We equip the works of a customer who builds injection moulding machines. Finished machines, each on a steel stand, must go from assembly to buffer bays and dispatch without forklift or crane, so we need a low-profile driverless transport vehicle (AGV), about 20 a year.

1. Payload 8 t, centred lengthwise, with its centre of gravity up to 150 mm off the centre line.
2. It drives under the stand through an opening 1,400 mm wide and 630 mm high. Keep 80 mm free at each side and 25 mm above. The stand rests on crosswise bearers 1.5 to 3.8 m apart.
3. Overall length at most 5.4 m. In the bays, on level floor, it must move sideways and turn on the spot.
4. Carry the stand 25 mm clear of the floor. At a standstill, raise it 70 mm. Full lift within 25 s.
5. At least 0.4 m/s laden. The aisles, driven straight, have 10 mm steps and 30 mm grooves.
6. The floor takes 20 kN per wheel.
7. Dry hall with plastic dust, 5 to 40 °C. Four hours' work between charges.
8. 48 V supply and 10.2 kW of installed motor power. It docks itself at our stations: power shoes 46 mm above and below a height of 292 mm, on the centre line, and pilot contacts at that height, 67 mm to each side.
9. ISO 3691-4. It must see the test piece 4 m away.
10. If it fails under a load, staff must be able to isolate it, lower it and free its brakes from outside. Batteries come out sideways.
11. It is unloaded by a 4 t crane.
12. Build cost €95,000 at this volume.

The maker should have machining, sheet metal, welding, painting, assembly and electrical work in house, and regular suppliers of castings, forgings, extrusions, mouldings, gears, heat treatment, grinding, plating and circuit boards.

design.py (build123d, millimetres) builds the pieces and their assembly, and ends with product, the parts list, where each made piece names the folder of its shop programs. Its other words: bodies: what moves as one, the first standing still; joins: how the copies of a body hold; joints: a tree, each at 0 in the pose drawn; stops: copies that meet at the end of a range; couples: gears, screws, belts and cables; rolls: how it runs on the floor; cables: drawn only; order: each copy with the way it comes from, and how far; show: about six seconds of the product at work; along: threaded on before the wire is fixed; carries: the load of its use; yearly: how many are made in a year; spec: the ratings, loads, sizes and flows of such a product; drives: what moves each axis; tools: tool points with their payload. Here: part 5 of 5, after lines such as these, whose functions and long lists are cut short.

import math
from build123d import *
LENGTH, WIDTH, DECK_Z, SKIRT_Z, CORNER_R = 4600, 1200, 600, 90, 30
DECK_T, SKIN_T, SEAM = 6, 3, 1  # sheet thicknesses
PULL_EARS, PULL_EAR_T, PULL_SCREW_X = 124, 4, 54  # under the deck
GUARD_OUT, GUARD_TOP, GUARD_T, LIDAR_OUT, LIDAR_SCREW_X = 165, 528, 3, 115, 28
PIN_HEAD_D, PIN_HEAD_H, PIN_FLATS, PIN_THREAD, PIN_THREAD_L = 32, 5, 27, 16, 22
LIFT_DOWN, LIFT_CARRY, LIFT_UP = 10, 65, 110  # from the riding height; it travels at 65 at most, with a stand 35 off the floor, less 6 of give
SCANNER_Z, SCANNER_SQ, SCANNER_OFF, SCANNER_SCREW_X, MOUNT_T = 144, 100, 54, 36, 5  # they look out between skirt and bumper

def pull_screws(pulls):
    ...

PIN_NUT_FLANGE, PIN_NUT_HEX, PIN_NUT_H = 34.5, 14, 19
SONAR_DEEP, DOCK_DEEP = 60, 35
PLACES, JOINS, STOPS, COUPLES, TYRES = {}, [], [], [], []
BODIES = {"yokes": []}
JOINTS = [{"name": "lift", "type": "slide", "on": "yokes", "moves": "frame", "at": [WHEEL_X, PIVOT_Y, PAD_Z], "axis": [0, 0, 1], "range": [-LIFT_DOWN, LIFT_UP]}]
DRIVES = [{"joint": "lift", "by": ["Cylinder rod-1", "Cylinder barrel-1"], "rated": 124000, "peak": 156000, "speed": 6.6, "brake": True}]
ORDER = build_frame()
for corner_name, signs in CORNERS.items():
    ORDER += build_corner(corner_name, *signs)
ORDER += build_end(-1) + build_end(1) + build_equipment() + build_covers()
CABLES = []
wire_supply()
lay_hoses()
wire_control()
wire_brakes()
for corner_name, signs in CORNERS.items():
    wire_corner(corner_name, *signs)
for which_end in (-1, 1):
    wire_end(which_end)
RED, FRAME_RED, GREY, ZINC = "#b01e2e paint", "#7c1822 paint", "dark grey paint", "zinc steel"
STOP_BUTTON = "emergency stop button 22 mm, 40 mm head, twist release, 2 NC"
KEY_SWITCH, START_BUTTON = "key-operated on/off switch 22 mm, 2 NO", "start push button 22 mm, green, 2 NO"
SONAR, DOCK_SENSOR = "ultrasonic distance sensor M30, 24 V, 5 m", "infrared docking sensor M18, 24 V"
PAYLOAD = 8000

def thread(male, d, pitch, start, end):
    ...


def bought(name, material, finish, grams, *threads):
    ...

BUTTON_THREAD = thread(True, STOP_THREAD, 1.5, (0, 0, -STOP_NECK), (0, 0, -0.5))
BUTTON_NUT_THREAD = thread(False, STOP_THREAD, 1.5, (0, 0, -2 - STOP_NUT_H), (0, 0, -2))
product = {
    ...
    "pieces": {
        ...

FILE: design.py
        "Deck camera": bought("code reading camera with ring light, 24 V 6 W, Ethernet", "aluminium", "black plastic", 600),
        "Floor camera": bought("floor code reading camera with ring light, 24 V 6 W, Ethernet", "aluminium", "dark grey plastic", 450),
        "Navigation lidar": bought("navigation lidar 24 V 5 W, 30 m, Ethernet", "aluminium", "#70747a plastic", 400, *(thread(False, 5, 0.8, (x, 0, 0), (x, 0, 10)) for x in (-LIDAR_SCREW_X, LIDAR_SCREW_X))),
        "Safety scanner": bought("safety laser scanner 24 V 4 W, 275 degrees, 5 m field", "aluminium", "black plastic", 670, *(thread(False, 5, 0.8, (x, 0, 0), (x, 0, -10)) for x in (-SCANNER_SCREW_X, SCANNER_SCREW_X))),
        "Contact edge": bought("self-adhesive safety contact edge 25 x 24 x 1200, 8k2", "rubber EPDM", "black rubber", 550),
        "Flush pull": bought("rear-mounted flush ring pull 92 x 56, two ears tapped M4", "stainless steel 304", "stainless steel", 300,
                             *(thread(False, 4, 0.7, (x, y, -DECK_T), (x, y, -DECK_T - PULL_EAR_T)) for x, y in pull_screws([(0, 0)]))),
        "Stop button body": bought(STOP_BUTTON, "pa6", "black plastic", 14, BUTTON_THREAD),
        "Stop button head": bought(STOP_BUTTON, "pa6", "red plastic", 14),
        "Stop button nut": bought(STOP_BUTTON, "pa6", "grey plastic", 4, BUTTON_NUT_THREAD),
        "Stop button contacts": bought(STOP_BUTTON, "pa6", "grey plastic", 28),
        "Key switch": bought(KEY_SWITCH, "zinc", "chrome", 40, BUTTON_THREAD),
        "Key switch nut": bought(KEY_SWITCH, "pa6", "grey plastic", 4, BUTTON_NUT_THREAD),
        "Key switch contacts": bought(KEY_SWITCH, "pa6", "grey plastic", 20),
        "Start button": bought(START_BUTTON, "pa6", "green plastic", 16, BUTTON_THREAD),
        "Start button nut": bought(START_BUTTON, "pa6", "grey plastic", 4, BUTTON_NUT_THREAD),
        "Start button contacts": bought(START_BUTTON, "pa6", "grey plastic", 20),
        "Ultrasonic sensor": bought(SONAR, "pa6", "black plastic", 90, thread(True, 30, 1.5, (0, 0, 0), (0, 0, -SONAR_DEEP))),
        "Ultrasonic sensor nut": bought(SONAR, "pa6", "black plastic", 5, thread(False, 30, 1.5, (0, 0, 0), (0, 0, 5))),
        "Docking sensor": bought(DOCK_SENSOR, "pa6", "#501018 plastic", 25, thread(True, 18, 1, (0, 0, 0), (0, 0, -DOCK_DEEP))),
        "Docking sensor nut": bought(DOCK_SENSOR, "pa6", "black plastic", 2, thread(False, 18, 1, (0, 0, 0), (0, 0, 4))),
        "Pin nut": bought("nylon-insert flange lock nut DIN 6926 M16x1.5, 19 high", "steel", ZINC, 52, thread(False, PIN_THREAD, 1.5, (0, 0, 0), (0, 0, PIN_NUT_H))),
        "Skirt screw": {"bought": "ISO7380 M6x10", "finish": ZINC},
        "Bumper screw": {"bought": "ISO7380 M6x20", "finish": ZINC},
        "Tray screw": {"bought": "ISO7380 M6x12", "finish": ZINC},
        "Deck screw": {"bought": "ISO10642 M6x12", "finish": ZINC},
        "Pull screw": {"bought": "ISO10642 M4x10", "finish": ZINC},
        "Set screw": {"bought": "ISO4026 M10x12", "finish": ZINC},
        "Collar bolt": {"bought": "ISO4017 M16x35", "finish": ZINC},
        "Motor bolt": {"bought": "ISO4017 M12x30", "finish": ZINC},
        "Motor washer": {"bought": "ISO7089 M12", "finish": ZINC},
        "Jack screw": {"bought": "ISO4026 M10x60", "finish": ZINC},
        "Housing screw": {"bought": "ISO4762 M12x35", "finish": ZINC},
        "Seat screw": {"bought": "ISO4762 M12x40", "finish": ZINC},
        "Hub screw": {"bought": "ISO4762 M8x110", "finish": ZINC},
        "Reducer screw": {"bought": "ISO4762 M10x25", "finish": ZINC},
        "Trunnion screw": {"bought": "ISO4762 M10x30", "finish": ZINC},
        "Pad screw": {"bought": "ISO4762 M10x40", "finish": ZINC},
        "Column screw": {"bought": "ISO4762 M16x70", "finish": ZINC},
        "Battery screw": {"bought": "ISO4762 M8x40", "finish": ZINC},
        "Holder screw": {"bought": "ISO4762 M8x16", "finish": ZINC},
        "Unit screw": {"bought": "ISO4762 M5x10", "finish": ZINC},
        "Scanner screw": {"bought": "ISO4762 M5x16", "finish": ZINC},
        "Levelling screw": {"bought": "ISO4026 M6x12", "finish": ZINC},
        "Hood screw": {"bought": "ISO4762 M5x16", "finish": ZINC},
        "Block screw": {"bought": "ISO4762 M6x40", "finish": ZINC},
        "Terminal screw": {"bought": "ISO4762 M8x30", "finish": ZINC},
        "Board screw": {"bought": "ISO4762 M3x8", "finish": ZINC},
        "Lid screw": {"bought": "ISO4762 M5x12", "finish": ZINC},
    },
    "bodies": BODIES,
    "joins": JOINS,
    "joints": JOINTS,
    "stops": STOPS,
    "couples": COUPLES,
    "drives": DRIVES,
    # It takes 10 mm steps and 30 mm grooves lengthwise, where the wheels roll on their full radius; sideways travel and turning are for a level floor.
    "rolls": {"along": [0, 1, 0], "wheels": TYRES},
    "tools": [{"on": "Middle deck-1", "at": [0, 0, DECK_Z], "payload_kg": PAYLOAD}],
    "carries": [{"on": ["Middle deck-1", "End deck-1", "End deck-2", "Middle hatch-1", "Middle hatch-2", "End hatch-1", "End hatch-2"], "newtons": round(PAYLOAD * 9.81)}],
    # Supply rails
    #   48 V: two 51.2 V packs in parallel on the busbar, 400 Ah; 70 mm2 through the isolator, the 300 A fuse and two contactors in series to the distribution block; 210 A rated, 420 A for 3 s.
    #     A pack opens its own contactor when its plug's interlock parts. The first main contactor closes a second before the other, which the 10 ohm resistor bridges: the drives charge at 5 A.
    #   48 V charging, 100 A: the plate's plus strip, 35 mm2, through the third contactor, the isolator's second pole and a 125 A fuse to the battery's side of the main contactors; minus to the block.
    #     The safety controller feeds that contactor's coil by a lead of its own, only at a standstill, with no stop pressed, and with both docking sensor and pilots reporting the station.
    #     The pilots are inputs and feed nothing. A stop, the key switch or the isolator ends a charge, and the locked isolator parts the vehicle from packs and station alike.
    #   48 V tap, 15 A: from the fuse holder, ahead of the contactors, to the converter, and back by a blue lead to the block's minus; the key switch enables it.
    #   24 V, 20 A: converter, 4 mm2, to the front junction box, which fuses the sensors, the safety controller, the computer and, with 2 A, the lift board.
    #   24 V coil rail, 4 A: through the safety controller's relay and the front junction box to a third core of the lift board's red lead, and on by the grey trunk to the plus side of the valve coils
    #     and the pump's relay. Their freewheel diodes return to this rail. The relay is closed only while a lift move is commanded, so a valve needs both it and its own switch.
    #   24 V, 7 A, from the service pendant's own battery: see below.
    #   5 V, 0.2 A: the lift board's own regulator.
    # Loads and inputs
    #   Four motors, 50 A rated and 105 A peak: each its own servo drive (120 A peak), fed by 2 x 16 mm2; M40 plug and orange lead, 4 x 10 mm2, screened.
    #   Four brakes, 24 V 0.8 A: the drive's brake output, through the brake relay's closed contacts and a thin orange lead. Four safety encoders: the drive's input, grey lead.
    #   Drives: CAN, two torque-off channels, 24 V and the encoders' signals in one yellow lead to the safety controller, looped from drive to drive.
    #     From the four wheel speeds it works out speed and direction, picks the scanners' fields, and allows the short docking fields only below 0.3 m/s.
    #   Pump, 55 A: 2 x 10 mm2 from the block to its relay. Relay, four valves and sounder: the lift board's six low-side outputs, by the junction boxes.
    #     The board reads back the coil rail and the five coils' outputs, and asks for no move while a switch or a line is shorted or open.
    #   Four stroke sensors, four pressure sensors and four ultrasonic sensors: the lift board's inputs, by the junction boxes and the grey trunks.
    #   The stroke sensors' second channels: the safety controller, by the yellow trunks. It drops the coil rail and the drives if the corners differ by 5 mm or one moves unasked,
    #     and gives the drives torque only up to the carrying height, where the scan plane is 143 above the floor and the contact edges 103 to 127. The rest of the stroke is for standing still.
    #   Four stop buttons, two contact edges, four safety scanners, the start button, docking sensor and pilots: the safety controller, by the junction boxes and the yellow trunks; the side scanners directly.
    #   A stop takes the drives' torque away and drops all three contactors (a yellow lead to each coil) and the coil rail: brakes and lowering valves close. The sounder stays live.
    #   The key switch turns the vehicle off. The isolator is worked and locked from outside, through the right skirt.
    #   Beside it, the service socket takes a hold-to-run pendant for a dead vehicle, and a link in the pendant's plug stops a live one. One button feeds the lowering valves, by the grey lead
    #     and the rear junction box's diodes. The other pulls in both brake relays, by the orange lead: they change both poles of each brake over from its drive to the pendant.
    #   Lidar, both cameras and radio: the computer's Ethernet ports, which also feed them; two coaxial leads from the radio to the antennas. Batteries and lift board: CAN. Nothing has a fan.
    #   Oil, 85 bar: pump, flow divider, check valve and a thermoplastic DN6 hose (100R7, bends of 35) to each cylinder; back through its lowering valve and flow regulator, at 6.6 mm/s whatever the load.
    #     Each cylinder's line has an accumulator: laden, a corner gives 1 mm for 3.3 kN, so that all four bear on a warped floor. The stroke sensors trim what is left.
    "cables": CABLES,
    "order": ORDER,
    "show": [
        {"move": {"roll": 1200}, "seconds": 1.6},
        {"move": {"lift": LIFT_CARRY}, "seconds": 0.8},
        {"move": {"roll": 0}, "seconds": 1.6},
        {"move": {"lift": LIFT_UP}, "seconds": 0.7},
        {"move": {"lift": 0}, "seconds": 1.3},
    ],
    "spec": {"grams": 3000000, "size": [WIDTH, None, None], "volts": 48, "watts": 10200},
}
